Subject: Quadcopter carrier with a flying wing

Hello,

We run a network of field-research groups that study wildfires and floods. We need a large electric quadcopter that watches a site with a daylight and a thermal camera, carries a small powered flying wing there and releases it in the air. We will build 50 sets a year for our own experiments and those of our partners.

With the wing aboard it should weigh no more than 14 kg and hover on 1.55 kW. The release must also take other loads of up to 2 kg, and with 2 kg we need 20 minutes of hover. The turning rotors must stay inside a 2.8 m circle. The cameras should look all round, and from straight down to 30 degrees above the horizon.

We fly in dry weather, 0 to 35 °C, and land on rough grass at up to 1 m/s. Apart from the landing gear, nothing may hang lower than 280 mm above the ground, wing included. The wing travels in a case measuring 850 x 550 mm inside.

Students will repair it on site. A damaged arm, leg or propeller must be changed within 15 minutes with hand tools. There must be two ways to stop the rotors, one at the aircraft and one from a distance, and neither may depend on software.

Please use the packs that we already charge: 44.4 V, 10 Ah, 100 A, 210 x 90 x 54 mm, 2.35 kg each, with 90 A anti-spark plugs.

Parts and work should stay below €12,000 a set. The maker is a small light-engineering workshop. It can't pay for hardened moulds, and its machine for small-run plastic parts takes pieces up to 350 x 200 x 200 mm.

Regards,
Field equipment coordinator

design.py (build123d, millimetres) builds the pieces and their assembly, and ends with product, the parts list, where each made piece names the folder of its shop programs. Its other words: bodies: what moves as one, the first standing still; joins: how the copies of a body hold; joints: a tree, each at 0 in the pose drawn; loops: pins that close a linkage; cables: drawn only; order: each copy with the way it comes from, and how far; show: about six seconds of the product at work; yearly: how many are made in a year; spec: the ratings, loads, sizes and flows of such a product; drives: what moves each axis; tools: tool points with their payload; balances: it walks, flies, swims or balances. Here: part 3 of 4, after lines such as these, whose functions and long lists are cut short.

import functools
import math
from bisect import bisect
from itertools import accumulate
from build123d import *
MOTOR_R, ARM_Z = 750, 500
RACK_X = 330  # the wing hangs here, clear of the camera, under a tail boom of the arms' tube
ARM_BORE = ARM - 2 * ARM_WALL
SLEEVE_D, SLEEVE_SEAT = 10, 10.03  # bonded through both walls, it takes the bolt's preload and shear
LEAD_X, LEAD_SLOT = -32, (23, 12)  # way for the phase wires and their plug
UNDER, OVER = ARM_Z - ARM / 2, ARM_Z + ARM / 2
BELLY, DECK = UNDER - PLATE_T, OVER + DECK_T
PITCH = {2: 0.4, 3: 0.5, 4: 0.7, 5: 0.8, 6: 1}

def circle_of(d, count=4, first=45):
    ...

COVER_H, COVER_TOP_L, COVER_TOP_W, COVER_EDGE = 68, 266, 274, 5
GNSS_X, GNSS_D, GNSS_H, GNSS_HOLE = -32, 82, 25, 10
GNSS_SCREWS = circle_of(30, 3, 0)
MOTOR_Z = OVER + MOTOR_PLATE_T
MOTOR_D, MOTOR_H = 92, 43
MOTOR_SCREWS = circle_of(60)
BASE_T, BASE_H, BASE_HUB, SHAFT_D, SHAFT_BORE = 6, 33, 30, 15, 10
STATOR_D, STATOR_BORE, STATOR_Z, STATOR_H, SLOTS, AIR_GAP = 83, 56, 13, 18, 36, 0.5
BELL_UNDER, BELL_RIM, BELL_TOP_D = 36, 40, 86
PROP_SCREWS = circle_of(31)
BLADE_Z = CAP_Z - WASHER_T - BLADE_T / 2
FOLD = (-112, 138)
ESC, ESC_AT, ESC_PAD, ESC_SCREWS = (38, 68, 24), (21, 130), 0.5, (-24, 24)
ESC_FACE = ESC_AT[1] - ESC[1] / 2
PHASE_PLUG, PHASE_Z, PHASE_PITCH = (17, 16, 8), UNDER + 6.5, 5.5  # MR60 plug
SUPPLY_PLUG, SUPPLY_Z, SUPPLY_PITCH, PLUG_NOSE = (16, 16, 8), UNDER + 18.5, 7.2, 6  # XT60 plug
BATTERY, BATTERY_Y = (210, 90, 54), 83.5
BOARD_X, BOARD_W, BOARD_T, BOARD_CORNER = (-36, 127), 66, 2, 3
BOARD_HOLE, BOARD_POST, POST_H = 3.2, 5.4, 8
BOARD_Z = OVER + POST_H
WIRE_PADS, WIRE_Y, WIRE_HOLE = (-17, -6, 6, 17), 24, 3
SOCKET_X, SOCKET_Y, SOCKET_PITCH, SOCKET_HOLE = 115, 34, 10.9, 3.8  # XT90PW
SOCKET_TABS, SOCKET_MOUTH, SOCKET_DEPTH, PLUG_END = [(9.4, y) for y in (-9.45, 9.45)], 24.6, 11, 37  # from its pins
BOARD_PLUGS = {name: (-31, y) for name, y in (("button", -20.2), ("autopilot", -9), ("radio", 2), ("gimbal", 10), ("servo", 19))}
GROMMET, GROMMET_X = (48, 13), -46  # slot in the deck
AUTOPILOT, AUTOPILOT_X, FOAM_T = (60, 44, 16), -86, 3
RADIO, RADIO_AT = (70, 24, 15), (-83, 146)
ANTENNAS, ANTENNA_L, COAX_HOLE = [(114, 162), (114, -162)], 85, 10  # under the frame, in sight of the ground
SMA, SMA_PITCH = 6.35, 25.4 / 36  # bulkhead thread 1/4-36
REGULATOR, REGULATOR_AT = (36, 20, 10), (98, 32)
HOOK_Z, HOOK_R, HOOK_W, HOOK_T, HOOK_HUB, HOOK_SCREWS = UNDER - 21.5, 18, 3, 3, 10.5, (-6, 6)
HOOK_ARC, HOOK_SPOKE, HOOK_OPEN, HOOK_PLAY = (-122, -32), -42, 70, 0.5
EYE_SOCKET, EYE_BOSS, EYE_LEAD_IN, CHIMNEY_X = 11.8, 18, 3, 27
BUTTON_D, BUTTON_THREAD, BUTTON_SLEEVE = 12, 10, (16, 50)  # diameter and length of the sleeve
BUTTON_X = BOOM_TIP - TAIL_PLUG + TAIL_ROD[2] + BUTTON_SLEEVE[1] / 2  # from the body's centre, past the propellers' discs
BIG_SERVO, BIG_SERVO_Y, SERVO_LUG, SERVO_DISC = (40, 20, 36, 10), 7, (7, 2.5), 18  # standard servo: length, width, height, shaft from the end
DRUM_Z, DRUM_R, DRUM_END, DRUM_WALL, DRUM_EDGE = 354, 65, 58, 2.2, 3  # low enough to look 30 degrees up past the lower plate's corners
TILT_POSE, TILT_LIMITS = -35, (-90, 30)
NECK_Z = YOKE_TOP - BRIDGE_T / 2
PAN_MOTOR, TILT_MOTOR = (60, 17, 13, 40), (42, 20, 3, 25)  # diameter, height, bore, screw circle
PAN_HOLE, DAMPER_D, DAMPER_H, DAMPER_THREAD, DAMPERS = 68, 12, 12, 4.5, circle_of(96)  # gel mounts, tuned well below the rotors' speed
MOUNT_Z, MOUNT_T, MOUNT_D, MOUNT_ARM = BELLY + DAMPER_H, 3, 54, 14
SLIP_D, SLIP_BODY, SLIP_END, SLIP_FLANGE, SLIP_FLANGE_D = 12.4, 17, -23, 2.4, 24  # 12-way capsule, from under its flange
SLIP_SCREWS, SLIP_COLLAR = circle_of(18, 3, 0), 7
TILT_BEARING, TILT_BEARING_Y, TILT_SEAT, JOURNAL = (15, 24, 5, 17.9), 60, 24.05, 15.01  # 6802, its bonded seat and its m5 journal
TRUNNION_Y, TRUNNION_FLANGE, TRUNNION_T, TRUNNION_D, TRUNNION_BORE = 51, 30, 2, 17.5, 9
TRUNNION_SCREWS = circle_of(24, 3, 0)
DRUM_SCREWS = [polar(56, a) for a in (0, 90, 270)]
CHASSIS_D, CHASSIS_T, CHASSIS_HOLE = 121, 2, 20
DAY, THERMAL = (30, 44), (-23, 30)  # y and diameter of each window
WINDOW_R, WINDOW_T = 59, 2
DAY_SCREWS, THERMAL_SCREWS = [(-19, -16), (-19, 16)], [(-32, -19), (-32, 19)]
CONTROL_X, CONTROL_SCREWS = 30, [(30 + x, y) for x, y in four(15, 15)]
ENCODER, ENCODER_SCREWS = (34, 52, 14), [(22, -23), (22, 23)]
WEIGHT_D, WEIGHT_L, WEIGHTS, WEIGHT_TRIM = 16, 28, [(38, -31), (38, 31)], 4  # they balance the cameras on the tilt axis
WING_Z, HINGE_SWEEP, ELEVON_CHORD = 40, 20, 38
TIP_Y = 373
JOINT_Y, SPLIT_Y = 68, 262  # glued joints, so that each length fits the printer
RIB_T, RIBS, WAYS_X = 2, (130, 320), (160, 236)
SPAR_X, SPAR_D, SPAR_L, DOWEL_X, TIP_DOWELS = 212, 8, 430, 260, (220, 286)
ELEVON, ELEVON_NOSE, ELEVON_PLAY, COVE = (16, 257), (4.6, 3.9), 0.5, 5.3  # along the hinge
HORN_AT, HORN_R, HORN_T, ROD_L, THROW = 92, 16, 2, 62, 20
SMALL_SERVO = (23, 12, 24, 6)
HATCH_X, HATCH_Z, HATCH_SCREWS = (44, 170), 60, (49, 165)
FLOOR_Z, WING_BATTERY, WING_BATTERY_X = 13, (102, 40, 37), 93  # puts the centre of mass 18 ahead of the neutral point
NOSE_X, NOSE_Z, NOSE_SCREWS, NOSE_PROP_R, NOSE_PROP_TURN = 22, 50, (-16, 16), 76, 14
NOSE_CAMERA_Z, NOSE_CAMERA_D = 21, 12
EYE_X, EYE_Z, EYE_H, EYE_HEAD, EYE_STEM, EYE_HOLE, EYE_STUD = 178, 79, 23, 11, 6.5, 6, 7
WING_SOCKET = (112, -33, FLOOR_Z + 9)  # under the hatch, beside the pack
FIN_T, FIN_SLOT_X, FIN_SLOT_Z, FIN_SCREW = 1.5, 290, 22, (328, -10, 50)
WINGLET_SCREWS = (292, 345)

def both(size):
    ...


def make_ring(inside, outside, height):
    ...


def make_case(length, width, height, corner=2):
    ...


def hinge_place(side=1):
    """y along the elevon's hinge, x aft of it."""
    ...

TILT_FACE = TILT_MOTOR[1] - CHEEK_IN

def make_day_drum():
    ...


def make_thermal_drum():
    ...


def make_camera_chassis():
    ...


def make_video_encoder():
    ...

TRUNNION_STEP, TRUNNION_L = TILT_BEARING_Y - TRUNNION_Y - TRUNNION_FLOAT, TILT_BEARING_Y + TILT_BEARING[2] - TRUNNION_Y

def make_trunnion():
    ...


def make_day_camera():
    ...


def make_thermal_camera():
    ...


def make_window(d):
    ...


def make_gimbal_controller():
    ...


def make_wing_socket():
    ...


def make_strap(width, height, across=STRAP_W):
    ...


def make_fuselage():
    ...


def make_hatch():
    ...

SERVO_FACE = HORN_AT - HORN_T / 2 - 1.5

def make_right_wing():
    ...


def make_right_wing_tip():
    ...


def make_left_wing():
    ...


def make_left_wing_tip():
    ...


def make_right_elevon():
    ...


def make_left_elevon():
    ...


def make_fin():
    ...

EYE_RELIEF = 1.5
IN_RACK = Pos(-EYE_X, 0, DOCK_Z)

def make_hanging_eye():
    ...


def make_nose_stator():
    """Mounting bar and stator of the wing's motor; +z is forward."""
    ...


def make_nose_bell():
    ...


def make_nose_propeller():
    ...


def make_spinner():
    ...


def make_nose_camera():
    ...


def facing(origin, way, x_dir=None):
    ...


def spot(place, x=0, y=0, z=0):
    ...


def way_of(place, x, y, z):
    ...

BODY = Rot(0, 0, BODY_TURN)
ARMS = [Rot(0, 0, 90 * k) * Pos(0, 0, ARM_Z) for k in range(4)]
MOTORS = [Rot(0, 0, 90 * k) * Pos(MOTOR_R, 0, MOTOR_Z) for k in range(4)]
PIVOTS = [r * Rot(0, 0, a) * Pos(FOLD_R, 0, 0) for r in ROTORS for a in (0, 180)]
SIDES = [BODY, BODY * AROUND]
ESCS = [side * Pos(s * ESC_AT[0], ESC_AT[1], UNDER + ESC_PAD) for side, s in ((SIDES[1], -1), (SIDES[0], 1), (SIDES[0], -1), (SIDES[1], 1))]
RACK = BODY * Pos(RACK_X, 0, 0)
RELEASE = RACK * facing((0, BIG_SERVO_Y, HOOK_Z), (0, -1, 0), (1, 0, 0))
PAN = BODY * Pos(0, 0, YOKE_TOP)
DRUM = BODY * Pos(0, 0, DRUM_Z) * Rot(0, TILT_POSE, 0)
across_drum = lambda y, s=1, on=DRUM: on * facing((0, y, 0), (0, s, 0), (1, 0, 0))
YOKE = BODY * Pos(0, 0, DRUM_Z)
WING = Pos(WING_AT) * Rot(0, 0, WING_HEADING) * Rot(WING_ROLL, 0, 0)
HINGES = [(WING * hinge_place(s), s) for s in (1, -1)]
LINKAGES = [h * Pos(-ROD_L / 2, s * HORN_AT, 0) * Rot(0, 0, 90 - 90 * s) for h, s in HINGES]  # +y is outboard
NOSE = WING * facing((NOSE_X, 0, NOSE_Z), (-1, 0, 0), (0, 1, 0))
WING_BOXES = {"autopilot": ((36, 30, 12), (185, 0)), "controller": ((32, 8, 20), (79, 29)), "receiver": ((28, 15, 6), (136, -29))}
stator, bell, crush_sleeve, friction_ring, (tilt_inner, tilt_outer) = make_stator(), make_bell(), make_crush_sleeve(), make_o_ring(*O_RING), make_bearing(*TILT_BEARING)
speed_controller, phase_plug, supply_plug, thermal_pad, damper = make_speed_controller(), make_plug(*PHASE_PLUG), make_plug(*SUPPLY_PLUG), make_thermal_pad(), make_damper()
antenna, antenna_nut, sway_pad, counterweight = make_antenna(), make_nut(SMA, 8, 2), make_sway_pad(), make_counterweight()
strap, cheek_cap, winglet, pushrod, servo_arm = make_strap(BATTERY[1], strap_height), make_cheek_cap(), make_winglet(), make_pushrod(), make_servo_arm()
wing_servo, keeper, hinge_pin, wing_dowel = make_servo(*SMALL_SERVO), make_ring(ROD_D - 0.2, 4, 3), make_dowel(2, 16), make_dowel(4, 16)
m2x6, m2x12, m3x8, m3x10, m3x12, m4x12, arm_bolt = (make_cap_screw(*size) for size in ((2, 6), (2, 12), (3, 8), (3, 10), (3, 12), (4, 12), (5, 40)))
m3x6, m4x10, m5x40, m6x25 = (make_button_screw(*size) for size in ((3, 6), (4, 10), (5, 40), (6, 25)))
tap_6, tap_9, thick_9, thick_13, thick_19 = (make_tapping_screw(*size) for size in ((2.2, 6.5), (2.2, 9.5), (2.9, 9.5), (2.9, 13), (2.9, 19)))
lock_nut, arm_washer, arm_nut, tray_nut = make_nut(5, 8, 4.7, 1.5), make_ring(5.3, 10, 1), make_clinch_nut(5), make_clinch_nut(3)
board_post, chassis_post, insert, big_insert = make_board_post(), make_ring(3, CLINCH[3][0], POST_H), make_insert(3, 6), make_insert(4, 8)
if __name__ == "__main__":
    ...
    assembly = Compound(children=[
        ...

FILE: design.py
        across_drum(TILT_BEARING_Y, 1, YOKE) * tilt_outer,  # Tilt bearing outer-1
        across_drum(TILT_BEARING_Y) * tilt_inner,  # Tilt bearing inner-1
        across_drum(TRUNNION_Y) * make_trunnion(),  # Trunnion-1
        across_drum(TRUNNION_Y) * make_ring(TRUNNION_BORE - 2, TRUNNION_BORE - 0.1, TRUNNION_L),  # Cable sleeve-1
        *[across_drum(TRUNNION_Y, -1) * Pos(x, y, 0) * tap_6 for x, y in TRUNNION_SCREWS],  # Trunnion screw
        DRUM * make_day_drum(),  # Day drum-1
        DRUM * make_thermal_drum(),  # Thermal drum-1
        *[across_drum(-4, -1) * Pos(x, y, 0) * thick_13 for x, y in DRUM_SCREWS],  # Drum screw
        DRUM * facing((WINDOW_T - WINDOW_R, DAY[0], 0), (-1, 0, 0)) * make_window(DAY[1]),  # Day window-1
        DRUM * facing((WINDOW_T - WINDOW_R, THERMAL[0], 0), (-1, 0, 0)) * make_window(THERMAL[1]),  # Thermal window-1
        across_drum(CHASSIS_T / 2, -1) * make_camera_chassis(),  # Camera chassis-1
        DRUM * make_day_camera(),  # Day camera-1
        DRUM * make_thermal_camera(),  # Thermal camera-1
        *[across_drum(-CHASSIS_T / 2 - foot_t, -1) * Pos(x, y, 0) * m3x6 for foot_t, places in ((0, DAY_SCREWS), (2, THERMAL_SCREWS)) for x, y in places],  # Camera screw
        *[across_drum(-CHASSIS_T / 2) * Pos(x, y, 0) * chassis_post for x, y in CONTROL_SCREWS],  # Chassis post
        *[across_drum(CHASSIS_T / 2) * Pos(x, y, 0) * tray_nut for x, y in THERMAL_SCREWS],  # Chassis nut
        across_drum(POST_H - CHASSIS_T / 2) * make_gimbal_controller(),  # Gimbal controller-1
        *[across_drum(POST_H - CHASSIS_T / 2 + 1.6) * Pos(x, y, 0) * m3x6 for x, y in CONTROL_SCREWS],  # Gimbal controller screw
        across_drum(-CHASSIS_T / 2, -1) * make_video_encoder(),  # Video encoder-1
        *[across_drum(CHASSIS_T / 2) * Pos(x, y, 0) * m3x6 for x, y in ENCODER_SCREWS],  # Encoder screw
        *[across_drum(CHASSIS_T / 2) * Pos(x, y, 0) * counterweight for x, y in WEIGHTS],  # Counterweight
        *[across_drum(-CHASSIS_T / 2, -1) * Pos(x, y, 0) * m4x10 for x, y in WEIGHTS],  # Weight screw
        WING * make_fuselage(),  # Fuselage-1
        WING * make_hatch(),  # Hatch-1
        *[WING * Pos(x, 0, HATCH_Z) * insert for x in HATCH_SCREWS],  # Hatch insert
        *[WING * Pos(x, 0, HATCH_Z + 3) * m3x8 for x in HATCH_SCREWS],  # Hatch screw
        WING * facing((SPAR_X, -SPAR_L / 2, WING_Z), (0, 1, 0)) * make_ring(SPAR_D - 2, SPAR_D, SPAR_L),  # Spar-1
        *[WING * facing((DOWEL_X, s * (JOINT_Y - 8), WING_Z), (0, s, 0)) * wing_dowel for s in (1, -1)],  # Wing dowel
        *[WING * facing((x, s * (SPLIT_Y - 8), WING_Z), (0, s, 0)) * wing_dowel for s in (1, -1) for x in TIP_DOWELS],  # Tip dowel
        WING * make_right_wing(),  # Right wing-1
        WING * make_left_wing(),  # Left wing-1
        WING * make_right_wing_tip(),  # Right wing tip-1
        WING * make_left_wing_tip(),  # Left wing tip-1
        HINGES[0][0] * make_right_elevon(),  # Right elevon-1
        HINGES[1][0] * make_left_elevon(),  # Left elevon-1
        *[h * facing((0, s * y, 0), (0, s, 0)) * hinge_pin for h, s in HINGES for y in (ELEVON[0] - 8, ELEVON[1] - 9)],  # Hinge pin
        *[h * facing((-ROD_L, s * SERVO_FACE, 0), (0, s, 0), (-1, 0, 0)) * wing_servo for h, s in HINGES],  # Elevon servo
        *[k * Pos(-s * ROD_L / 2, 0, 0) * servo_arm for k, s in zip(LINKAGES, (1, -1))],  # Servo arm
        *[k * Pos(0, 0, HORN_R) * pushrod for k in LINKAGES],  # Pushrod
        *[k * facing((x, -HORN_T / 2 - 0.3, HORN_R), (0, -1, 0)) * keeper for k in LINKAGES for x in both(ROD_L)],  # Rod keeper
        *[WING * facing((0, y, 0), (0, -1, 0), (1, 0, 0)) * winglet for y in (TIP_Y + FIN_T, -TIP_Y)],  # Winglet
        *[WING * facing((x, s * (TIP_Y + FIN_T), WING_Z), (0, s, 0)) * tap_9 for s in (1, -1) for x in WINGLET_SCREWS],  # Winglet screw
        WING * facing((0, FIN_T / 2, 0), (0, -1, 0), (1, 0, 0)) * make_fin(),  # Fin-1
        WING * facing(FIN_SCREW, (0, -1, 0)) * thick_19,  # Fin screw-1
        WING * Pos(EYE_X, 0, EYE_Z) * big_insert,  # Eye insert-1
        WING * Pos(EYE_X, 0, EYE_Z) * make_hanging_eye(),  # Hanging eye-1
        NOSE * make_nose_stator(),  # Nose stator-1
        NOSE * make_nose_bell(),  # Nose bell-1
        *[NOSE * Pos(x, 0, 2) * tap_9 for x in NOSE_SCREWS],  # Nose screw
        NOSE * Pos(0, 0, 27.5) * Rot(0, 0, -NOSE_PROP_TURN) * make_nose_propeller(),  # Nose propeller-1
        NOSE * Pos(0, 0, 31) * make_spinner(),  # Spinner-1
        WING * facing((NOSE_X + 6, 0, NOSE_CAMERA_Z), (-1, 0, 0)) * make_nose_camera(),  # Nose camera-1
        WING * Pos(WING_BATTERY_X, 0, FLOOR_Z) * make_case(*WING_BATTERY),  # Wing battery-1
        WING * Pos(WING_BATTERY_X, 0, FLOOR_Z + (WING_BATTERY[2] - 1.5) / 2) * make_strap(WING_BATTERY[1], WING_BATTERY[2] + 1.5, 16),  # Wing strap-1
        WING * Pos(WING_SOCKET) * make_wing_socket(),  # Wing socket-1
        WING * Pos(WING_SOCKET) * Pos(0, 0, SUPPLY_PLUG[1]) * Rot(-90, 0, 0) * supply_plug,  # Wing plug-1
        WING * Pos(*WING_BOXES["autopilot"][1], FLOOR_Z) * make_case(*WING_BOXES["autopilot"][0]),  # Wing autopilot-1
        WING * Pos(*WING_BOXES["controller"][1], FLOOR_Z) * make_case(*WING_BOXES["controller"][0]),  # Wing speed controller-1
        WING * Pos(*WING_BOXES["receiver"][1], FLOOR_Z) * make_case(*WING_BOXES["receiver"][0]),  # Wing receiver-1
    ])


# ---------------------------------------------------------------- product
def copies(name, count, first=1):
    return [f"{name}-{first + i}" for i in range(count)]


def share(name, k, each=1):
    """The copies of a piece that belong to arm, rotor or side number k."""
    return copies(name, each, k * each + 1)


def ones(*names):
    return [f"{name}-1" for name in names]


def made(name, material, finish, **more):
    return {name: {"folder": name.lower().replace(" ", "_"), "material": material, "finish": finish, **more}}


def unit(name, material, finish, grams, **more):
    return {"bought": name, "material": material, "finish": finish, "grams": grams, **more}


def thread(d, start, end, male=False, pitch=None):
    return {"male": male, "d": d, "pitch": pitch or PITCH[d], "from": list(start), "to": list(end)}


def threads(d, places, z0, z1):
    return [thread(d, (x, y, z0), (x, y, z1)) for x, y in places]


def put(names, place, way, travel, **more):
    return {"put": [names] if isinstance(names, str) else names, "from": way_of(place, *way), "travel": travel, **more}


def group(name, first, *steps):
    return {"group": name, "steps": [{"put": [first] if isinstance(first, str) else first}, *steps]}


def hinge(name, on, moves, place, axis=(0, 0, 1), **more):
    return {"name": name, "type": "hinge", "on": on, "moves": moves, "at": spot(place), "axis": way_of(place, *axis), **more}


def cable(d, finish, *runs):
    """Each run is (body, place, corners); corners are rounded to 3.3 diameters."""
    through = []
    for body, place, corners in runs:
        points = [Vector(c) for c in corners]
        ways = [(b - a).normalized() for a, b in zip(points, points[1:])]
        marks = [(points[0], ways[0])]
        for corner, before, after in zip(points[1:], ways, ways[1:]):
            turn, r = math.radians(before.get_angle(after)), 3.3 * d
            back = r * math.tan(turn / 2)
            middle = corner + (after - before).normalized() * r * (1 / math.cos(turn / 2) - 1)
            marks += [(corner - before * back, before), *[(middle, (before + after).normalized())] * (turn > 0.8), (corner + after * back, after)]
        marks.append((points[-1], ways[-1]))
        through += [[body, spot(place, *p), way_of(place, *w)] for i, (p, w) in enumerate(marks) if not i or (p - marks[i - 1][0]).length > 0.5]
    return {"d": d, "finish": finish, "through": through}


ALLOY, TUBE, STRONG, STAINLESS = "aluminium 6061-T6", "aluminium 6063-T6", "aluminium 7075-T6", "stainless steel 303"
BLACK, GREY, PLASTIC, RUBBER = "#1b1c21 anodised", "#333437 plastic", "#1b1c21 plastic", "black rubber"
UP, DOWN, WORLD = (0, 0, 1), (0, 0, -1), Pos()
SCREWS = {
    "ISO7380 M3x6": ["Antenna screw", "Controller screw", "Board screw", "Gimbal screw", "Damper screw", "Pan screw", "Tilt rotor screw", "Tilt stator screw", "Camera screw",
                     "Gimbal controller screw", "Encoder screw"],
    "ISO7380 M4x10": ["Standoff screw", "Post screw", "Cover screw", "Motor screw", "Bracket screw", "Weight screw"], "ISO4762 M5x40": ["Arm bolt"], "ISO7380 M6x25": ["Blade screw"],
    "ISO4762 M3x8": ["Hatch screw"], "ISO4762 M2x12": ["Slip ring screw"], "ISO4762 M2x6": ["Hook screw"], "ISO4762 M3x10": ["Bridge screw"], "ISO4762 M3x12": ["Cheek screw"], "ISO4762 M4x12": ["Hub screw"],
    "ISO10642 M3x8": ["Tray screw"], "ISO10642 M4x16": ["Plate screw"], "TAPPING 2.2x6.5": ["Cap screw", "Trunnion screw"], "TAPPING 2.2x9.5": ["Winglet screw", "Nose screw"],
    "TAPPING 2.9x9.5": ["Guide screw", "Servo screw"], "TAPPING 2.9x13": ["Drum screw"]}
PAN_NAME, TILT_NAME = "hollow-shaft gimbal motor 60 x 17 with encoder, 12 V 1.2 A 0.2 N m", "hollow-shaft gimbal motor 42 x 20 with encoder, 12 V 1 A 0.14 N m"
SLIP_NAME, NOSE_NAME = "capsule slip ring 12.4 mm, 12 ways of 2 A", "brushless outrunner motor 25 x 21, 1500 rpm/V, 14.8 V 24 A"
LIFT_NAME = "brushless outrunner motor 8318, 92 x 43, balanced, 85 rpm/V, 44.4 V 35 A, 650 g"
BIG_NAME, SMALL_NAME = "standard ball-bearing servo 180 degrees, 5 V 1.5 A 1 N m with disc", "micro servo 5 V 0.7 A 0.25 N m with arm"
BLADES = [f"{'Anticlockwise' if i // 2 % 2 else 'Clockwise'} blade-{i // 4 * 2 + i % 2 + 1}" for i in range(8)]
HANDS = ("Right", "Left")

# Plates, tubes and shells are black or dark grey
pieces = {
    **made("Lower plate", ALLOY, BLACK), **made("Deck", ALLOY, BLACK), **made("Cover", "ABS", "#2c2d2e plastic"), **made("Battery tray", "PA12", GREY),
    **made("Standoff", ALLOY, BLACK), **made("Cover post", ALLOY, BLACK),
    **made("Arm", TUBE, BLACK), **made("Boom", TUBE, BLACK), **made("Arm guide", "PA12", GREY), **made("Crush sleeve", ALLOY, "aluminium"), **made("End block", ALLOY, "aluminium"), **made("Motor plate", ALLOY, BLACK),
    **made("Leg", STRONG, BLACK), **made("Foot", "acetal (POM)", PLASTIC),
    **made("Hub", ALLOY, BLACK), **made("Hub cap", ALLOY, BLACK), **made("Blade bush", STAINLESS, "stainless steel"), **made("Blade washer", STRONG, BLACK),
    **made("Power board", "FR4", "green plastic"), **made("Thermal pad", "silicone", "grey plastic"), **made("Foam pad", "foam", RUBBER), **made("Battery mat", "rubber EPDM", RUBBER),
    **made("Release bracket", "PA12", GREY), **made("Release hook", STRONG, BLACK), **made("Sway pad", "foam", RUBBER),
    **made("Tail plug", "PA12", GREY), **made("Button sleeve", ALLOY, BLACK, threads=[thread(BUTTON_D, (0, 0, 0), (0, 0, BUTTON_THREAD), False, 0.75)]),
    **made("Gimbal plate", ALLOY, BLACK), **made("Slip ring collar", "PA12", PLASTIC), **made("Counterweight", STAINLESS, "stainless steel"),
    **made("Gimbal mount", ALLOY, BLACK), **made("Yoke bridge", "PA12", PLASTIC), **made("Motor cheek", "PA12", PLASTIC), **made("Bearing cheek", "PA12", PLASTIC), **made("Cheek cap", "PA12", PLASTIC),
    **made("Day drum", "PA12", PLASTIC), **made("Thermal drum", "PA12", PLASTIC), **made("Camera chassis", ALLOY, "aluminium"), **made("Trunnion", ALLOY, "aluminium"),
    **made("Fuselage", "PA12", GREY), **made("Hatch", "PA12", GREY), **made("Right wing", "PA12", GREY), **made("Left wing", "PA12", GREY),
    **made("Right wing tip", "PA12", GREY), **made("Left wing tip", "PA12", GREY), **made("Right elevon", "PA12", GREY), **made("Left elevon", "PA12", GREY), **made("Winglet", "ABS", "#262729 plastic"), **made("Fin", "ABS", "#262729 plastic"),
    **made("Pushrod", "stainless steel 304", "stainless steel"), **made("Hanging eye", ALLOY, BLACK, threads=[thread(4, (0, 0, -EYE_RELIEF), (0, 0, -EYE_STUD), True)]),
    **{name: {"bought": size, "finish": "blackened steel"} for size, names in SCREWS.items() for name in names},
    "Leg bolt": {"bought": "ISO7380 M5x40", "finish": "stainless steel"}, "Leg nut": {"bought": "ISO7040 M5"}, "Foot screw": {"bought": "TAPPING 2.9x9.5"},
    "Fin screw": {"bought": "TAPPING 2.9x19"}, "Arm washer": {"bought": "ISO7089 M5", "finish": "blackened steel"},
    "Arm nut": {"bought": "CLINCH M5"}, "Tray nut": {"bought": "CLINCH M3"}, "Chassis nut": {"bought": "CLINCH M3"}, "Gimbal nut": {"bought": "CLINCH M3"},
    "Board post": unit("self-clinching standoff M3 x 8 with a 5.4 barrel", "steel", "zinc steel", 1, threads=threads(3, [(0, 0)], POST_H, 0)), "Chassis post": {"bought": "STANDOFF M3x8"},
    "Bridge insert": {"bought": "INSERT M3x6"}, "Hatch insert": {"bought": "INSERT M3x6"}, "Eye insert": {"bought": "INSERT M4x8"}, "Bracket insert": {"bought": "INSERT M4x8"},
    "Hinge pin": {"bought": "ISO2338 2x16"}, "Wing dowel": {"bought": "ISO2338 4x16"}, "Tip dowel": {"bought": "ISO2338 4x16"},
    "Tilt bearing outer": {"bought": "BEARING 6802"}, "Tilt bearing inner": {"bought": "BEARING 6802"},
    "Friction ring": {"bought": "ORING 14x2"},
    "End cap": unit("ribbed square tube end cap 32 x 1.5", "LDPE", PLASTIC, 3),
    "Stator": unit(LIFT_NAME, "aluminium", BLACK, 410, threads=threads(4, MOTOR_SCREWS, 0, BASE_T)),
    "Bell": unit(LIFT_NAME, "aluminium", BLACK, 240, threads=threads(4, PROP_SCREWS, MOTOR_H, BELL_UNDER)),
    "Clockwise blade": unit("carbon folding propeller blade 38 inch, clockwise", "carbon fibre", "#232427 plastic", 80),
    "Anticlockwise blade": unit("carbon folding propeller blade 38 inch, anticlockwise", "carbon fibre", "#232427 plastic", 80),
    "Speed controller": unit("opto-isolated brushless speed controller 12S 60 A with XT60 and MR60 sockets", "aluminium", "#22252e paint", 75, threads=threads(3, [(0, y) for y in ESC_SCREWS], 0, 5)),
    "Phase plug": unit("MR60 keyed three-pole plug 60 A", "PA6", PLASTIC, 5), "Supply plug": unit("XT60 plug 60 A", "PA6", "yellow plastic", 4),
    "Battery": unit("lithium battery pack 12S 44.4 V 10 Ah 100 A with protection board and thermistor", "PVC", "#171d2b plastic", 2350),
    "Battery strap": unit("hook-and-loop battery strap 20 x 350", "fabric", RUBBER, 7),
    "Battery socket": unit("XT90 board socket 90 A", "PA6", "yellow plastic", 10), "Battery plug": unit("XT90-S anti-spark plug 90 A", "PA6", "yellow plastic", 10),
    "Grommet": unit("oval rubber grommet 48 x 13 for 2.5 mm sheet", "rubber", RUBBER, 2), "Coax grommet": unit("rubber grommet 10 x 6 for 2.5 mm sheet", "rubber", RUBBER, 0.5),
    "Lead grommet": unit("oval rubber grommet 23 x 12 for 5.5 mm", "rubber", RUBBER, 0.8), "Cable sleeve": unit("nylon cable sleeve 9 x 7 x 14", "PA6", PLASTIC, 0.4),
    "Flight controller": unit("flight controller with inertial sensors and barometer, 5 V 2.5 W", "aluminium", "#30333a paint", 60),
    "Radio": unit("control and video radio with two antenna ports and a stop relay, 5 V 3 W", "aluminium", "#30333a paint", 45),
    "Antenna": unit("2.4 GHz dipole antenna with SMA bulkhead and coaxial lead", "ABS", PLASTIC, 10, threads=[thread(SMA, (0, 0, 0), (0, 0, 7), True, SMA_PITCH)]),
    "Antenna nut": unit("SMA panel nut 1/4-36", "brass", "nickel", 0.5, threads=[thread(SMA, (0, 0, 0), (0, 0, 2), False, SMA_PITCH)]),
    "Servo regulator": unit("servo regulator 12S to 5 V 3 A with isolated signal input", "aluminium", "#30333a paint", 14),
    "GNSS antenna": unit("GNSS receiver with compass, 5 V 0.6 W", "ABS", PLASTIC, 60, threads=threads(3, GNSS_SCREWS, 0, 6)),
    "Stop button": unit("latching stop button 12 mm, normally closed, 24 V 1 A", "PA6", "red plastic", 6, threads=[thread(BUTTON_D, (0, 0, 0), (0, 0, 10), True, 0.75)]),
    "Tail rod": unit("carbon tube 12 x 10 x 640", "carbon fibre", PLASTIC, 35),

    "Release servo": unit(BIG_NAME, "PA6", PLASTIC, 50), "Servo disc": unit(BIG_NAME, "aluminium", "aluminium", 4, threads=threads(2, [(x, 0) for x in HOOK_SCREWS], 5.5, 1.5)),
    "Damper": unit("silicone gel vibration mount 12 x 12, 3 N/mm, for 0.2 to 0.4 kg, M3 female both ends", "silicone", RUBBER, 3,
                   threads=threads(3, [(0, 0)], 0, DAMPER_THREAD) + threads(3, [(0, 0)], DAMPER_H, DAMPER_H - DAMPER_THREAD)),
    "Pan stator": unit(PAN_NAME, "aluminium", BLACK, 80, threads=threads(3, circle_of(PAN_MOTOR[3]), PAN_MOTOR[1], PAN_MOTOR[1] - 5)),
    "Pan rotor": unit(PAN_NAME, "aluminium", BLACK, 55, threads=threads(3, circle_of(PAN_MOTOR[3]), 0, 4.5)),
    "Tilt stator": unit(TILT_NAME, "aluminium", BLACK, 50, threads=threads(3, circle_of(TILT_MOTOR[3]), TILT_MOTOR[1], TILT_MOTOR[1] - 5)),
    "Tilt rotor": unit(TILT_NAME, "aluminium", BLACK, 30, threads=threads(3, circle_of(TILT_MOTOR[3]), 0, 4.5)),
    "Slip ring": unit(SLIP_NAME, "ABS", PLASTIC, 7), "Slip ring rotor": unit(SLIP_NAME, "ABS", PLASTIC, 3),
    "Day camera": unit("zoom camera module 12 V 2.5 W", "aluminium", BLACK, 110, threads=[thread(3, (x, 1, z), (x, 7, z)) for x, z in DAY_SCREWS]),
    "Thermal camera": unit("thermal camera core 640 x 512 with lens, 5 V 1 W", "aluminium", BLACK, 45),
    "Day window": unit("optical window 44 x 2", "glass", "clear", 8), "Thermal window": unit("germanium window 30 x 2", "glass", "#16303c plastic", 8),
    "Gimbal controller": unit("two-axis brushless gimbal controller with inertial sensor, 12 V 3 A", "FR4", "green plastic", 14),
    "Video encoder": unit("two-channel video encoder in a case, 12 V 2.5 W", "aluminium", "#30333a paint", 30, threads=threads(3, ENCODER_SCREWS, 0, 6)),
    "Spar": unit("carbon tube 8 x 6 x 430", "carbon fibre", PLASTIC, 15),
    "Elevon servo": unit(SMALL_NAME, "PA6", PLASTIC, 12), "Servo arm": unit(SMALL_NAME, "PA6", PLASTIC, 1), "Rod keeper": unit("push-on silicone pushrod keeper 1.5", "silicone", RUBBER, 0.1),
    "Nose stator": unit(NOSE_NAME, "aluminium", BLACK, 22), "Nose bell": unit(NOSE_NAME, "aluminium", BLACK, 16, threads=[thread(5, (0, 0, 28), (0, 0, 36), True)]),
    "Nose propeller": unit("propeller 6 x 4 inch", "PA6-GF30", GREY, 5), "Spinner": unit("spinner nut M5", "aluminium", BLACK, 1.5, threads=threads(5, [(0, 0)], 0, 6)),
    "Nose camera": unit("bullet camera 12 mm, 5 V 0.5 W", "aluminium", BLACK, 4),
    "Wing battery": unit("lithium battery pack 4S 14.8 V 4 Ah 60 A with protection board and thermistor", "PVC", "#24406e plastic", 380),
    "Wing strap": unit("hook-and-loop battery strap 16 x 180", "fabric", RUBBER, 3),
    "Wing autopilot": unit("fixed-wing autopilot with XT60 socket and 5 V 3 A regulator", "FR4", "#30333a plastic", 18),
    "Wing socket": unit("XT60 socket 60 A on the autopilot's leads", "PA6", "yellow plastic", 4), "Wing plug": unit("XT60 plug 60 A", "PA6", "yellow plastic", 4),
    "Wing speed controller": unit("brushless speed controller 4S 35 A with heat sink", "aluminium", "#8a1f1f paint", 14),
    "Wing receiver": unit("control and video radio, 5 V 1 W", "FR4", PLASTIC, 8),
}

ROTOR_PIECES = {"Bell": 1, "Hub": 1, "Hub screw": 4, "Friction ring": 2, "Blade bush": 2, "Blade washer": 4, "Hub cap": 1, "Blade screw": 2}
bodies = {
    "frame": ones("Lower plate", "Deck"),
    **{f"rotor {k + 1}": [c for name, each in ROTOR_PIECES.items() for c in share(name, k, each)] for k in range(4)},
    **{f"blade {i + 1}": [BLADES[i]] for i in range(8)},
    "hook": ones("Servo disc", "Release hook") + copies("Hook screw", 2),
    "yoke": ones("Pan rotor", "Slip ring rotor", "Yoke bridge", "Motor cheek", "Bearing cheek", "Tilt rotor", "Tilt bearing outer") + copies("Bridge screw", 4)
    + copies("Bridge insert", 4) + copies("Cheek screw", 4) + copies("Cheek cap", 2) + copies("Cap screw", 6) + copies("Tilt rotor screw", 4),
    "drum": ones("Tilt stator", "Tilt bearing inner", "Trunnion", "Cable sleeve", "Day drum", "Thermal drum", "Day window", "Thermal window", "Camera chassis", "Day camera", "Thermal camera", "Gimbal controller")
    + copies("Tilt stator screw", 4) + copies("Trunnion screw", 3) + copies("Drum screw", 3) + copies("Camera screw", 4) + copies("Chassis post", 4) + copies("Chassis nut", 2) + copies("Gimbal controller screw", 4)
    + ones("Video encoder") + copies("Encoder screw", 2) + copies("Counterweight", 2) + copies("Weight screw", 2),
    "flying wing": ones("Fuselage", "Hatch", "Spar", "Right wing", "Left wing", "Right wing tip", "Left wing tip", "Fin", "Eye insert", "Hanging eye", "Nose stator", "Nose camera", "Wing battery", "Wing strap",
                        "Wing autopilot", "Wing speed controller", "Wing receiver", "Wing socket", "Wing plug", "Fin screw") + copies("Hatch insert", 2) + copies("Hatch screw", 2) + copies("Wing dowel", 2)
    + copies("Tip dowel", 4) + copies("Hinge pin", 4) + copies("Elevon servo", 2) + copies("Winglet", 2) + copies("Winglet screw", 4) + copies("Nose screw", 2),
    "nose rotor": ones("Nose bell", "Nose propeller", "Spinner"),
    **{f"{hand.lower()} elevon": ones(f"{hand} elevon") for hand in HANDS},
    **{f"{hand.lower()} servo arm": share("Servo arm", k) for k, hand in enumerate(HANDS)},
    **{f"{hand.lower()} pushrod": share("Pushrod", k) + share("Rod keeper", k, 2) for k, hand in enumerate(HANDS)},
}

# The brass inserts are melted in, the radio, the regulator and the small boxes of the wing sit on foam tape, and the ribbed caps and the plugs hold by their own spring
# Every screw in a metal thread, save those of cover and hatch, goes in with threadlocker, but only those on the rotors are listed
joins = [
    *[[c, "Deck-1", "press"] for c in copies("Arm nut", 10) + copies("Tray nut", 8) + copies("Board post", 6)], *[[c, "Lower plate-1", "press"] for c in copies("Gimbal nut", 4)],
    *[[c, "Deck-1", "snap"] for c in copies("Grommet", 3) + copies("Coax grommet", 2)],
    *[[f"{a}-{k}", f"{b}-{k}", how] for k in range(1, 5) for a, b, how in (
        ("End cap", "Arm", "press"), ("Lead grommet", "Arm", "snap"), ("End block", "Leg", "clamp"), ("Phase plug", "Speed controller", "press"), ("Supply plug", "Speed controller", "press"))],
    *[[c, f"Hub-{k + 1}", "glue"] for k in range(4) for c in share("Blade screw", k, 2) + share("Hub screw", k, 4)],  # threadlocker
    *[[c, tube, "glue"] for k, tube in enumerate(copies("Arm", 4) + ones("Boom")) for c in share("Crush sleeve", k, 2)], ["Tail plug-1", "Boom-1", "glue"],
    ["Tail rod-1", "Tail plug-1", "glue"], ["Button sleeve-1", "Tail rod-1", "glue"],
    *[[c, "Release bracket-1", "press"] for c in copies("Bracket insert", 2)], *[[c, "Release bracket-1", "glue"] for c in copies("Sway pad", 4)],
    *[[c, "Fuselage-1", "press"] for c in copies("Hatch insert", 2)],
    *[[f"Battery mat-{k}", f"Battery tray-{k}", "glue"] for k in (1, 2)],
    *[[c, f"Battery-{k + 1}", "tie"] for k in range(2) for c in share("Battery strap", k, 2)],
    *[[c, f"Battery tray-{k + 1}", "tie"] for k in range(2) for c in share("Battery strap", k, 2)],
    *[[f"Battery socket-{k}", "Power board-1", "solder"] for k in (1, 2)], *[[f"Battery plug-{k}", f"Battery socket-{k}", "press"] for k in (1, 2)],
    *[[c, "Yoke bridge-1", "press"] for c in copies("Bridge insert", 4)], *[[c, "Camera chassis-1", "press"] for c in copies("Chassis post", 4) + copies("Chassis nut", 2)],
    *[[*ones(a, b), how] for a, b, how in (
        ("Foam pad", "Deck", "glue"), ("Flight controller", "Foam pad", "glue"), ("Radio", "Deck", "glue"), ("Servo regulator", "Lower plate", "glue"),
        ("Tilt bearing outer", "Bearing cheek", "glue"), ("Tilt bearing inner", "Trunnion", "press"), ("Day window", "Day drum", "glue"), ("Thermal window", "Thermal drum", "glue"),
        ("Cable sleeve", "Trunnion", "glue"), ("Eye insert", "Fuselage", "press"), ("Wing strap", "Wing battery", "tie"), ("Wing strap", "Fuselage", "tie"),
        ("Wing socket", "Fuselage", "glue"), ("Wing plug", "Wing socket", "press"))],
    *[[c, "Fuselage-1", "glue"] for c in ones("Spar", "Right wing", "Left wing", "Fin", "Nose camera", "Wing autopilot", "Wing speed controller", "Wing receiver") + copies("Wing dowel", 2)],
    *[[c, f"{hand} wing-1", "glue"] for k, hand in enumerate(HANDS) for c in [f"Hinge pin-{2 * k + 1}", f"{hand} wing tip-1", "Spar-1", *share("Tip dowel", k, 2), *share("Elevon servo", k)]],
    *[[f"Hinge pin-{2 * k + 2}", f"{hand} wing tip-1", "glue"] for k, hand in enumerate(HANDS)],
    *[[c, f"Pushrod-{k + 1}", "press"] for k in range(2) for c in share("Rod keeper", k, 2)],
]


def turn_and_lift(start, end):
    """The pivot, axis and angle of the turn, and the lift after it, that take a body from one place to another."""
    move = end * start.inverse()
    x, y, z = ((move * Pos(*unit_step)).position - move.position for unit_step in ((1, 0, 0), (0, 1, 0), (0, 0, 1)))
    axis, angle = Vector(y.Z - z.Y, z.X - x.Z, x.Y - y.X).normalized(), math.acos((x.X + y.Y + z.Z - 1) / 2)
    lift = axis.dot(move.position) / axis.Z
    chord = move.position - Vector(0, 0, lift)
    return list((chord + axis.cross(chord) / math.tan(angle / 2)) / 2), list(axis), math.degrees(angle), lift


LOAD_AT, LOAD_AXIS, LOAD_TURN, LOAD_LIFT = turn_and_lift(WING, RACK * IN_RACK)
joints = [
    *[hinge(f"rotor {k + 1}", "frame", f"rotor {k + 1}", MOTORS[k] * Pos(0, 0, BASE_H / 2)) for k in range(4)],
    *[hinge(f"fold {i + 1}", f"rotor {i // 2 + 1}", f"blade {i + 1}", PIVOTS[i] * Pos(0, 0, BLADE_Z), (0, 0, 1 if i // 2 % 2 else -1), range=list(FOLD),
            holds_by=[f"Blade washer-{2 * i + 2}", BLADES[i]]) for i in range(8)],
    hinge("release", "frame", "hook", RELEASE, range=[0, HOOK_OPEN]),
    hinge("pan", "frame", "yoke", PAN),
    hinge("tilt", "yoke", "drum", DRUM, (0, 1, 0), range=[limit - TILT_POSE for limit in TILT_LIMITS]),
    # The wing lies loose on the floor. It is turned by hand to lie under the rack and lifted into it, and falls the same way when the hook opens
    {"name": "launch", "type": "turn-slide", "on": "frame", "moves": "flying wing", "at": LOAD_AT, "axis": list(UP), "about": LOAD_AXIS,
     "range": {"slide": [0, LOAD_LIFT], "turn": [0, LOAD_TURN]}, "after": {"launch.turn": LOAD_TURN, "release": HOOK_OPEN}, "loose": True},
    hinge("nose propeller", "flying wing", "nose rotor", NOSE * Pos(0, 0, 10)),
    *[joint for hand, (h, s) in zip(("right", "left"), HINGES) for joint in (
        hinge(f"{hand} servo", "flying wing", f"{hand} servo arm", h * Pos(-ROD_L, s * HORN_AT, 0), (0, 1, 0), range=[-THROW, THROW]),
        hinge(f"{hand} pushrod", f"{hand} servo arm", f"{hand} pushrod", h * Pos(-ROD_L, s * HORN_AT, HORN_R), (0, 1, 0)),
        hinge(f"{hand} elevon", "flying wing", f"{hand} elevon", h * Pos(0, s * HORN_AT, 0), (0, 1, 0)))],
]


def arm_steps(k):
    a, one = ARMS[k], lambda name: f"{name}-{k + 1}"
    return [
        group(f"leg {k + 1}", one("Leg"), put(one("Foot"), a, DOWN, 50), put(one("Foot screw"), a, (0, 1, 0), 12)),
        group(f"arm {k + 1}", one("Arm"), put(share("Crush sleeve", k, 2), a, UP, 35), put(one("End block"), a, (1, 0, 0), 60), put(one("Motor plate"), a, UP, 10),
              put(share("Plate screw", k, 4), a, UP, 20), put(one("Lead grommet"), a, UP, 10),
              put([one("Stator"), one("Bell")], a, UP, 10), put(share("Motor screw", k, 4), a, DOWN, 40), put(one("End cap"), a, (1, 0, 0), 10),
              put(f"@leg {k + 1}", a, DOWN, 30), put(one("Leg bolt"), a, (0, -1, 0), 70), put(one("Leg nut"), a, (0, 1, 0), 35)),
    ]


def propeller_steps(k):
    """Built and balanced on the bench."""
    washers = share("Blade washer", k, 4)
    return group(f"propeller {k + 1}", f"Hub-{k + 1}", put(share("Friction ring", k, 2), BODY, UP, 5), put(share("Blade bush", k, 2), BODY, UP, 5), put(washers[::2], BODY, UP, 15),
                 put(BLADES[2 * k:2 * k + 2], BODY, UP, 30), put(washers[1::2], BODY, UP, 5), put(share("Hub cap", k), BODY, UP, 5), put(share("Blade screw", k, 2), BODY, UP, 28))


def wing_steps(k):
    (h, s), hand = HINGES[k], HANDS[k]
    inner, outer = share("Hinge pin", k, 2)
    return group(f"{hand} panel", f"{hand} wing-1", put(inner, h, (0, s, 0), 12), {"put": [f"{hand} elevon-1"], "path": [way_of(h, 0, 10 * s, 0), way_of(h, 50, 0, 0)]},
                 put(share("Tip dowel", k, 2), WING, (0, s, 0), 12), put(f"{hand} wing tip-1", WING, (0, s, 0), 110), put(outer, h, (0, s, 0), 25),
                 put(share("Elevon servo", k) + share("Servo arm", k), h, DOWN, 32), put(share("Pushrod", k), h, (0, s, 0), 10), put(share("Rod keeper", k, 2), h, (0, -s, 0), 6),
                 put(share("Winglet", k), WING, (0, s, 0), 10), put(share("Winglet screw", k, 2), WING, (0, s, 0), 12))


LEFT, RIGHT, AHEAD, AFT = (0, -1, 0), (0, 1, 0), (-1, 0, 0), (1, 0, 0)
order = [
    {"put": ["Lower plate-1"]},
    put(copies("Gimbal nut", 4), BODY, UP, 5), put(copies("Arm guide", 4), BODY, UP, 15), put(copies("Guide screw", 8), BODY, DOWN, 12),
    put(copies("Thermal pad", 4), BODY, UP, 10), put(copies("Speed controller", 4), BODY, UP, 30), put(copies("Controller screw", 8), BODY, DOWN, 10),
    put("Servo regulator-1", BODY, UP, 15), put(copies("Antenna", 2), BODY, DOWN, 20), put(copies("Antenna nut", 2), BODY, UP, 20),
    put(copies("Standoff", 8), BODY, UP, 35), put(copies("Standoff screw", 8), BODY, DOWN, 12),
    *[step for k in range(4) for step in (*arm_steps(k), put(f"@arm {k + 1}", BODY, UP, 40))],
    group("release", "Release bracket-1", put(copies("Bracket insert", 2), BODY, UP, 10), put(copies("Sway pad", 4), BODY, DOWN, 10),
          put(ones("Release servo", "Servo disc"), BODY, RIGHT, 20), put(copies("Servo screw", 4), BODY, RIGHT, 35),
          put("Release hook-1", BODY, UP, 45), put(copies("Hook screw", 2), BODY, LEFT, 10)),
    group("boom", "Boom-1", put(share("Crush sleeve", 4, 2), BODY, UP, 35), put("@release", BODY, DOWN, 10), put(copies("Bracket screw", 2), BODY, UP, 45), put("Tail plug-1", BODY, AFT, 45),
          put("Tail rod-1", BODY, AFT, 45), put("Button sleeve-1", BODY, AFT, 30), put("Stop button-1", BODY, AFT, 20)),
    put("@boom", BODY, UP, 40),
    group("deck", "Deck-1", put(copies("Arm nut", 10), BODY, UP, 5), put(copies("Tray nut", 8), BODY, DOWN, 5), put(copies("Board post", 6), BODY, DOWN, 12),
          put(copies("Grommet", 3) + copies("Coax grommet", 2), BODY, UP, 8), put(copies("Cover post", 4), BODY, UP, 10), put(copies("Post screw", 4), BODY, DOWN, 12)),
    put("@deck", BODY, UP, 20), put(copies("Arm washer", 10), BODY, DOWN, 5), put(copies("Arm bolt", 10), BODY, DOWN, 45), put(copies("Standoff screw", 8, 9), BODY, UP, 12),
    # The supply plugs' leads are soldered into the board on the bench, and drop through the grommets.
    group("power board", "Power board-1", put(copies("Battery socket", 2), BODY, UP, 10)),
    put("@power board", BODY, UP, 60), put(copies("Board screw", 6), BODY, UP, 10),
    *[{"put": share(name, k), "path": [way_of(ESCS[k], 0, -11, 0), [0, 0, -35]]} for name in ("Supply plug", "Phase plug") for k in range(4)],
    put("Foam pad-1", BODY, UP, 60), put("Flight controller-1", BODY, UP, 60), put("Radio-1", BODY, UP, 60),
    # The slip ring's leads are drawn through bridge, bearing cheek and trunnion and crimped into their plugs while the drum is open.
    group("bridge", "Yoke bridge-1", put(copies("Bridge insert", 2), BODY, LEFT, 8), put(copies("Bridge insert", 2, 3), BODY, RIGHT, 8)),
    group("bearing cheek", "Bearing cheek-1", put(ones("Tilt bearing outer", "Tilt bearing inner"), BODY, LEFT, 10)),
    group("day half", "Day drum-1", put("Day window-1", DRUM, AHEAD, 10), put("Trunnion-1", DRUM, LEFT, 70), put(copies("Trunnion screw", 3), DRUM, LEFT, 10), put("Cable sleeve-1", DRUM, RIGHT, 16)),
    group("chassis", "Camera chassis-1", put(copies("Chassis post", 4), DRUM, LEFT, 10), put(copies("Chassis nut", 2), DRUM, RIGHT, 5),
          put("Day camera-1", DRUM, RIGHT, 10), put(copies("Camera screw", 2), DRUM, LEFT, 10), put("Thermal camera-1", DRUM, LEFT, 10), put(copies("Camera screw", 2, 3), DRUM, LEFT, 10),
          put(copies("Counterweight", 2), DRUM, RIGHT, 10), put(copies("Weight screw", 2), DRUM, LEFT, 12), put("Video encoder-1", DRUM, LEFT, 10), put(copies("Encoder screw", 2), DRUM, RIGHT, 10),
          put("Gimbal controller-1", DRUM, RIGHT, 30), put(copies("Gimbal controller screw", 4), DRUM, RIGHT, 10)),
    group("thermal half", "Thermal drum-1", put("Thermal window-1", DRUM, AHEAD, 10), put(ones("Tilt stator", "Tilt rotor"), DRUM, LEFT, 25), put(copies("Tilt stator screw", 4), DRUM, RIGHT, 10)),
    group("pan drive", "Gimbal mount-1", put(ones("Pan stator", "Pan rotor"), BODY, DOWN, 20), put(copies("Pan screw", 4), BODY, UP, 10), put("Slip ring collar-1", BODY, UP, 10),
          put(ones("Slip ring", "Slip ring rotor"), BODY, UP, 25), put(copies("Slip ring screw", 3), BODY, UP, 15)),
    group("gimbal", "Gimbal plate-1", put(copies("Damper", 4), BODY, UP, 15), put(copies("Damper screw", 4), BODY, DOWN, 10), put("@pan drive", BODY, UP, 35), put(copies("Damper screw", 4, 5), BODY, UP, 10),
          put("@bridge", BODY, DOWN, 20), put(copies("Bridge screw", 4), BODY, DOWN, 15), put("@bearing cheek", BODY, RIGHT, 15), put(copies("Cheek screw", 2, 3), BODY, RIGHT, 25),
          put("@day half", BODY, LEFT, 130), put("@chassis", DRUM, LEFT, 60), put("@thermal half", DRUM, LEFT, 40), put(copies("Drum screw", 3), DRUM, LEFT, 70),
          put("Motor cheek-1", BODY, LEFT, 10), put(copies("Cheek screw", 2), BODY, LEFT, 25), put(copies("Tilt rotor screw", 4), BODY, LEFT, 20),
          *[step for k, way in enumerate((LEFT, RIGHT)) for step in (put(share("Cheek cap", k), BODY, way, 8), put(share("Cap screw", k, 3), BODY, way, 10))]),
    put("@gimbal", BODY, DOWN, 35), put(copies("Gimbal screw", 4), BODY, DOWN, 10),
    put(copies("Battery tray", 2), BODY, UP, 70), put(copies("Tray screw", 8), BODY, UP, 12),
    put(copies("Battery mat", 2), BODY, UP, 65), put(copies("Battery", 2), BODY, UP, 65),
    {"put": copies("Battery strap", 4), "in_place": "tied"},
    group("cover", "Cover-1", put("GNSS antenna-1", BODY, UP, 10), put(copies("Antenna screw", 3), BODY, DOWN, 10)),
    put("@cover", BODY, UP, 70), put(copies("Cover screw", 4), BODY, UP, 12),
    *[step for k in range(4) for step in (propeller_steps(k), put(f"@propeller {k + 1}", BODY, UP, 10), put(share("Hub screw", k, 4), BODY, UP, 40))],
    put(copies("Battery plug", 2), BODY, AFT, 20),
    wing_steps(0), wing_steps(1),
    # The eye is run tight into its insert first. Held by a pin through its hole, fore and aft, it clocks the insert as that is melted in,
    # so the eye seats in line with the hook; it gets its threadlocker when cold.
    group("eye", "Eye insert-1", put("Hanging eye-1", WING, UP, 10)),
    group("flying wing", "Fuselage-1", put("@eye", WING, UP, 30), put(copies("Hatch insert", 2), WING, UP, 30), put("Spar-1", WING, RIGHT, 350),
          put("Wing dowel-1", WING, RIGHT, 12), put("Wing dowel-2", WING, LEFT, 12), put("@Right panel", WING, RIGHT, 155), put("@Left panel", WING, LEFT, 155), put("Fin-1", WING, AFT, 55),
          put("Fin screw-1", WING, LEFT, 25), put("Nose camera-1", WING, AHEAD, 20), put(ones("Nose stator", "Nose bell"), WING, AHEAD, 20), put(copies("Nose screw", 2), WING, AHEAD, 12),
          put("Nose propeller-1", WING, AHEAD, 16), put("Spinner-1", WING, AHEAD, 10),
          {"put": ["Wing autopilot-1"], "path": [way_of(WING, 0, 0, 8), way_of(WING, -70, 0, 0), way_of(WING, 0, 0, 60)]},
          put(ones("Wing speed controller", "Wing receiver", "Wing socket"), WING, UP, 60),
          {"put": ["Wing battery-1"], "path": [way_of(WING, 14, 0, 0), way_of(WING, 0, 0, 70)]}, {"put": ["Wing strap-1"], "in_place": "tied"},
          put("Wing plug-1", WING, UP, 30), put("Hatch-1", WING, UP, 30), put(copies("Hatch screw", 2), WING, UP, 30)),
    put("@flying wing", WORLD, UP, 150),
]

RED, SIGNAL, WIRE_Z, FC_Z, FC_REAR = "red rubber", "grey rubber", UNDER + 22.5, DECK + FOAM_T + 8, AUTOPILOT_X + AUTOPILOT[0] / 2
BOARD_TOP, FC_TOP, SLIP_TOP, CONTROL_TOP = BOARD_Z + BOARD_T, DECK + FOAM_T + AUTOPILOT[2], MOUNT_Z + MOUNT_T + SLIP_COLLAR + SLIP_FLANGE, POST_H + 6
FC_WAY, BOARD_WAY, BESIDE = GROMMET_X - 1.6, GROMMET_X + 1.6, (SLEEVE_D + ARM_BORE) / 4  # two rows in the front grommet; the way past the sleeves
RADIO_FRONT, RADIO_Y, REGULATOR_FRONT = RADIO_AT[0] - RADIO[0] / 2, RADIO_AT[1], REGULATOR_AT[0] - REGULATOR[0] / 2
ENCODER_TOP, PLUG_TOP = -CHASSIS_T / 2 - ENCODER[2], WING_SOCKET[2] + 2 * SUPPLY_PLUG[1]


def phase_wire(k, i):
    """From the plug, in at the arm's root, along the arm and up into the winding."""
    side, across, z = (-1, 1, -1, 1)[k], ESC_AT[0] - i * PHASE_PITCH, PHASE_Z + 4 * (i + 1) - ARM_Z
    plug = ESCS[k] * Pos(side * (across - ESC_AT[0]), -ESC[1] / 2 - PHASE_PLUG[1], PHASE_Z - UNDER - ESC_PAD)
    along = [(across * math.sqrt(2) + BESIDE, side * BESIDE, z), (250, side * BESIDE, z), (450, 4 * i, z), (640, 4 * i, 0), (MOTOR_R + LEAD_X, 4 * i, 0),
             (MOTOR_R + LEAD_X, 4 * i, MOTOR_Z + STATOR_Z - 3 - ARM_Z)]
    return cable(3.5, RUBBER, ("frame", WORLD, [spot(plug), *(spot(ARMS[k], *p) for p in along)]))


def to_autopilot(y, z):
    """Up through the front grommet and into the flight controller."""
    return [(FC_WAY, y, z), (FC_WAY, y, FC_Z + 2), (FC_REAR, y, FC_Z + 2)]


def from_board(name, y, z):
    """From a plug on the power board down through the front grommet."""
    return [(*BOARD_PLUGS[name], BOARD_TOP), (*BOARD_PLUGS[name], BOARD_TOP + 16), (BOARD_WAY, y, BOARD_TOP + 16), (BOARD_WAY, y, z)]


def to_antenna(k):
    x, y = ANTENNAS[k]
    return [(x - 60, y - math.copysign(10, y), DECK + 8), (x, y, DECK + 8), (x, y, BELLY + 14)]


def in_body(d, finish, *corners):
    return cable(d, finish, ("frame", BODY, corners))


def in_drum(x, z, *corners):
    """Ends on the gimbal controller at x, z."""
    return cable(2, RUBBER, ("drum", DRUM, [*corners, (x, corners[-1][1], z), (x, CONTROL_TOP, z)]))


def in_wing(d, finish, *corners):
    return cable(d, finish, ("flying wing", WING, corners))


# Supply rails, all
# 44.4 V, 35 A in hover, 136 A at full throttle: two packs in parallel, each cut off by its own protection board, 6 mm2 leads, XT90-S plugs outside the cover (the
#   isolator), shunts, planes and main switch of the power board, a pair of 2.5 mm2 leads and an XT60 plug to each 60 A speed controller (34 A peak), an MR60 plug
#   and three 2.5 mm2 phase wires to each stator (14 A in hover, 35 A peak). The controllers' signal inputs are opto-isolated.
# 12 V, 2.5 A, fused converter on the power board: through the slip ring to the gimbal controller, which drives the tilt motor, the pan motor (back through
#   the slip ring), reads both encoders over the motors' cables, and feeds both cameras and the video encoder.
# Video: each camera has its cable to the video encoder, whose stream goes by one pair of the slip ring to the radio, and by two coaxial leads to the antennas.
# 5 V, 1.3 A of 3, fused converter on the power board: flight controller, with the current and voltage signals; from there radio and GNSS antenna.
# 5 V, 1.5 A of 3, servo regulator on a fuse of its own: the release servo alone; its signal comes from the flight controller.
# Stop: the main switch is four MOSFETs in the speed controllers' return. Their gates are fed through the button on the tail and the radio's stop relay, in series;
#   either, or a broken lead, takes the power off the rotors without the flight controller's firmware, unless the switch has failed shorted.
#   Whether the relay works without the radio's own firmware must be confirmed. The relay is open until the pilot arms it, so the packs are plugged in
#   with the rotors dead. There are no brakes.
# Flying wing, 14.8 V, 24 A peak: its pack, an XT60 plug under the hatch, its autopilot, the 35 A speed controller, the nose motor; 5 V, 3 A from the autopilot
#   to servos, receiver and camera.
cables = [
    *[phase_wire(k, i) for k in range(4) for i in (-1, 0, 1)],
    *[in_body(5, RED if s * y < 0 else RUBBER, *[(x, s * (SOCKET_Y + y), BOARD_TOP + 5.5) for x in (SOCKET_X + PLUG_END, turn)], *[(x, s * back, DECK + 24) for x in (turn, BATTERY[0] / 2)])
      for s in (1, -1) for y, turn, back in zip(both(SOCKET_PITCH), (176, 169), (77, 71))],
    *[cable(3.5, finish, ("frame", side, [(x, ESC_FACE - SUPPLY_PLUG[1], SUPPLY_Z), (x, 72, SUPPLY_Z), (pad, 45, WIRE_Z), (pad, WIRE_Y, WIRE_Z), (pad, WIRE_Y, BOARD_Z)]))
      for side in SIDES for finish, pad, x in zip((RED, RUBBER) * 2, WIRE_PADS, [s * ESC_AT[0] + x for s in (-1, 1) for x in both(SUPPLY_PITCH)])],
    *[in_body(2, SIGNAL, (-36, s * ESC_FACE, WIRE_Z), (-36, s * 74, WIRE_Z), (FC_WAY, s * 55, 511), *to_autopilot(s * 15.4, 511)) for s in (1, -1)],
    *[in_body(2, SIGNAL, (36, s * ESC_FACE, WIRE_Z), (36, s * 74, WIRE_Z), (36, s * 52, 512), (-28, s * 52, 512), (FC_WAY, s * 36, 507), *to_autopilot(s * 12, 507)) for s in (1, -1)],
    in_body(2, RED, *from_board("servo", 18.5, 509), (48, 18.5, 509), (62, 33, 490), (REGULATOR_FRONT, 37, 490)),
    in_body(2, SIGNAL, (REGULATOR_FRONT, 32, 490), (62, 29, 490), (46, 15, 505), (-20, 15, 505), *to_autopilot(6, 503)),
    in_body(2.5, RUBBER, (REGULATOR_FRONT, 27, 490), (70, 27, 490), (70, BESIDE, 498), (150, BESIDE, 498), (RACK_X + CHIMNEY_X, 2, 498), (RACK_X + CHIMNEY_X, 2, HOOK_Z),
            (RACK_X + CHIMNEY_X, 38, HOOK_Z), (RACK_X + BIG_SERVO[3], 38, HOOK_Z)),
    in_body(2, "yellow rubber", *from_board("button", -18.5, 509), (48, -18.5, 509), (80, -BESIDE, 498), (RACK_X + 20, -BESIDE, 498), (RACK_X + 52, 0, ARM_Z),
            (BUTTON_X - 17, 0, ARM_Z)),
    in_body(2, "yellow rubber", (*BOARD_PLUGS["radio"], BOARD_TOP), (*BOARD_PLUGS["radio"], 546), (-127, 4, 546), (-127, 60, DECK + 12.5), (-127, RADIO_Y, DECK + 12.5), (RADIO_FRONT, RADIO_Y, DECK + 12.5)),
    in_body(2, RUBBER, (-3, 0, SLIP_TOP), (-3, 0, 514), *to_autopilot(2, 510)),
    in_body(2, "blue rubber", (0, -3, SLIP_TOP), (0, -3, 514), (FC_WAY, -3, 510), (FC_WAY, -3, 542), (-131, -3, 542), (-131, 60, DECK + 12), (-131, RADIO_Y + 6, DECK + 12), (RADIO_FRONT, RADIO_Y + 6, DECK + 12)),
    in_body(2, RED, *from_board("gimbal", 10, 510), (0, 3, 514), (0, 3, SLIP_TOP)),
    in_body(2.5, RED, (*BOARD_PLUGS["autopilot"], BOARD_TOP), (*BOARD_PLUGS["autopilot"], 548), (-70, -9, 548), (-70, -9, FC_TOP)),
    in_body(2, RUBBER, (PAN_MOTOR[0] / 2, 0, MOUNT_Z - 2.5), (40, 0, MOUNT_Z - 2.5), (40, 0, 514), (3, 0, 514), (3, 0, SLIP_TOP)),
    in_body(2.5, SIGNAL, (AUTOPILOT_X - AUTOPILOT[0] / 2, 12, FC_Z), (-127, 12, FC_Z), (-127, 60, DECK + 8), (-127, RADIO_Y, DECK + 8), (RADIO_FRONT, RADIO_Y, DECK + 8)),
    in_body(2, RUBBER, (RADIO_FRONT + RADIO[0], RADIO_Y, DECK + 8), *to_antenna(0)),
    in_body(2, RUBBER, (RADIO_FRONT, RADIO_Y - 7, DECK + 5), (-131, RADIO_Y - 7, DECK + 5), (-131, -152, DECK + 5), *to_antenna(1)),
    in_body(3, RUBBER, (GNSS_X, 0, DECK + COVER_H), (GNSS_X, 0, 570), (40, -8, 570), (40, 16, 570), (AUTOPILOT_X, 12, 560), (AUTOPILOT_X, 12, FC_TOP)),
    cable(2.7, RUBBER, ("yoke", BODY, [(0, 0, SLIP_TOP - SLIP_FLANGE + SLIP_END), (0, 0, NECK_Z), (0, 69, NECK_Z), (0, 69, DRUM_Z), (0, TILT_BEARING_Y, DRUM_Z)]),
          ("drum", DRUM, [(0, 42, 0), (0, 29, 0), (24, 29, 0), (24, CONTROL_TOP, 0)])),
    in_drum(17, 0, (2.6, TILT_FACE, 0), (2.6, 22, 0)),
    in_drum(17, 5, (0, TILT_FACE, 2.6), (0, 22, 2.6)),
    in_drum(32, -7, (-10, DAY[0] + 4, -7)),
    in_drum(40, 7, (-14, THERMAL[0], 7), (-3, THERMAL[0], 7), (-3, 25, 7)),
    *[cable(2, "blue rubber", ("drum", DRUM, [*corners, (x, corners[-1][1], z), (x, ENCODER_TOP, z)])) for x, z, corners in (
        (20, -4, [(-10, 16, -4), (-3, 16, -4), (-3, -23, -4)]), (28, -9, [(-14, -28, -9)]), (36, -6, [(22, CONTROL_TOP, -5), (22, 22, -5), (4, 22, -5), (4, -32, -6)]))],
    *[in_wing(3, finish, (x, y, FLOOR_Z + WING_BATTERY[2]), (x, y, PLUG_TOP + 11), *[(WING_SOCKET[0] + pole, WING_SOCKET[1], z) for z in (PLUG_TOP + 11, PLUG_TOP)])
      for finish, x, y, pole in zip((RED, RUBBER), (135, 141), (-4, -8), both(SUPPLY_PITCH))],
    *[in_wing(3, finish, (WING_SOCKET[0] + SUPPLY_PLUG[0] / 2, WING_SOCKET[1] + y, 32), (x, WING_SOCKET[1] + y, 22), (x, -15, 22)) for finish, x, y in ((RED, 178, 2), (RUBBER, 184, -2))],
    *[in_wing(d, finish, (x, 15, 17), (x, y, 17), (95, y, 17)) for d, finish, x, y in ((2.5, RED, 175, 26), (2.5, RUBBER, 181, 29), (1.6, SIGNAL, 187, 32))],
    in_wing(3.2, RUBBER, (63, 28, 27), (55, 27, 30), (37, 24, NOSE_Z - 6), (37, 0, NOSE_Z - 6), (NOSE_X, 0, NOSE_Z - 6)),
    in_wing(1.6, SIGNAL, (NOSE_X + 6, 0, NOSE_CAMERA_Z), (36, 0, NOSE_CAMERA_Z), (36, -24, 20), (172, -24, 23), (172, -15, 23)),
    in_wing(1.6, SIGNAL, (150, -30, 16), (190, -30, 16), (190, -15, 16)),
    *[in_wing(1.8, SIGNAL, (203, s * 10, 20), (WAYS_X[1], s * 10, 22), (WAYS_X[1], s * 45, 39), (WAYS_X[1], s * 145, WING_Z),
              *(spot(hinge_place(s), 5 - ROD_L, s * (SERVO_FACE - SMALL_SERVO[2] - back), 0) for back in (15, 0))) for s in (1, -1)],
]


def rotors(turns):
    return {f"rotor {k}": (-1) ** k * 360 * turns for k in range(1, 5)}
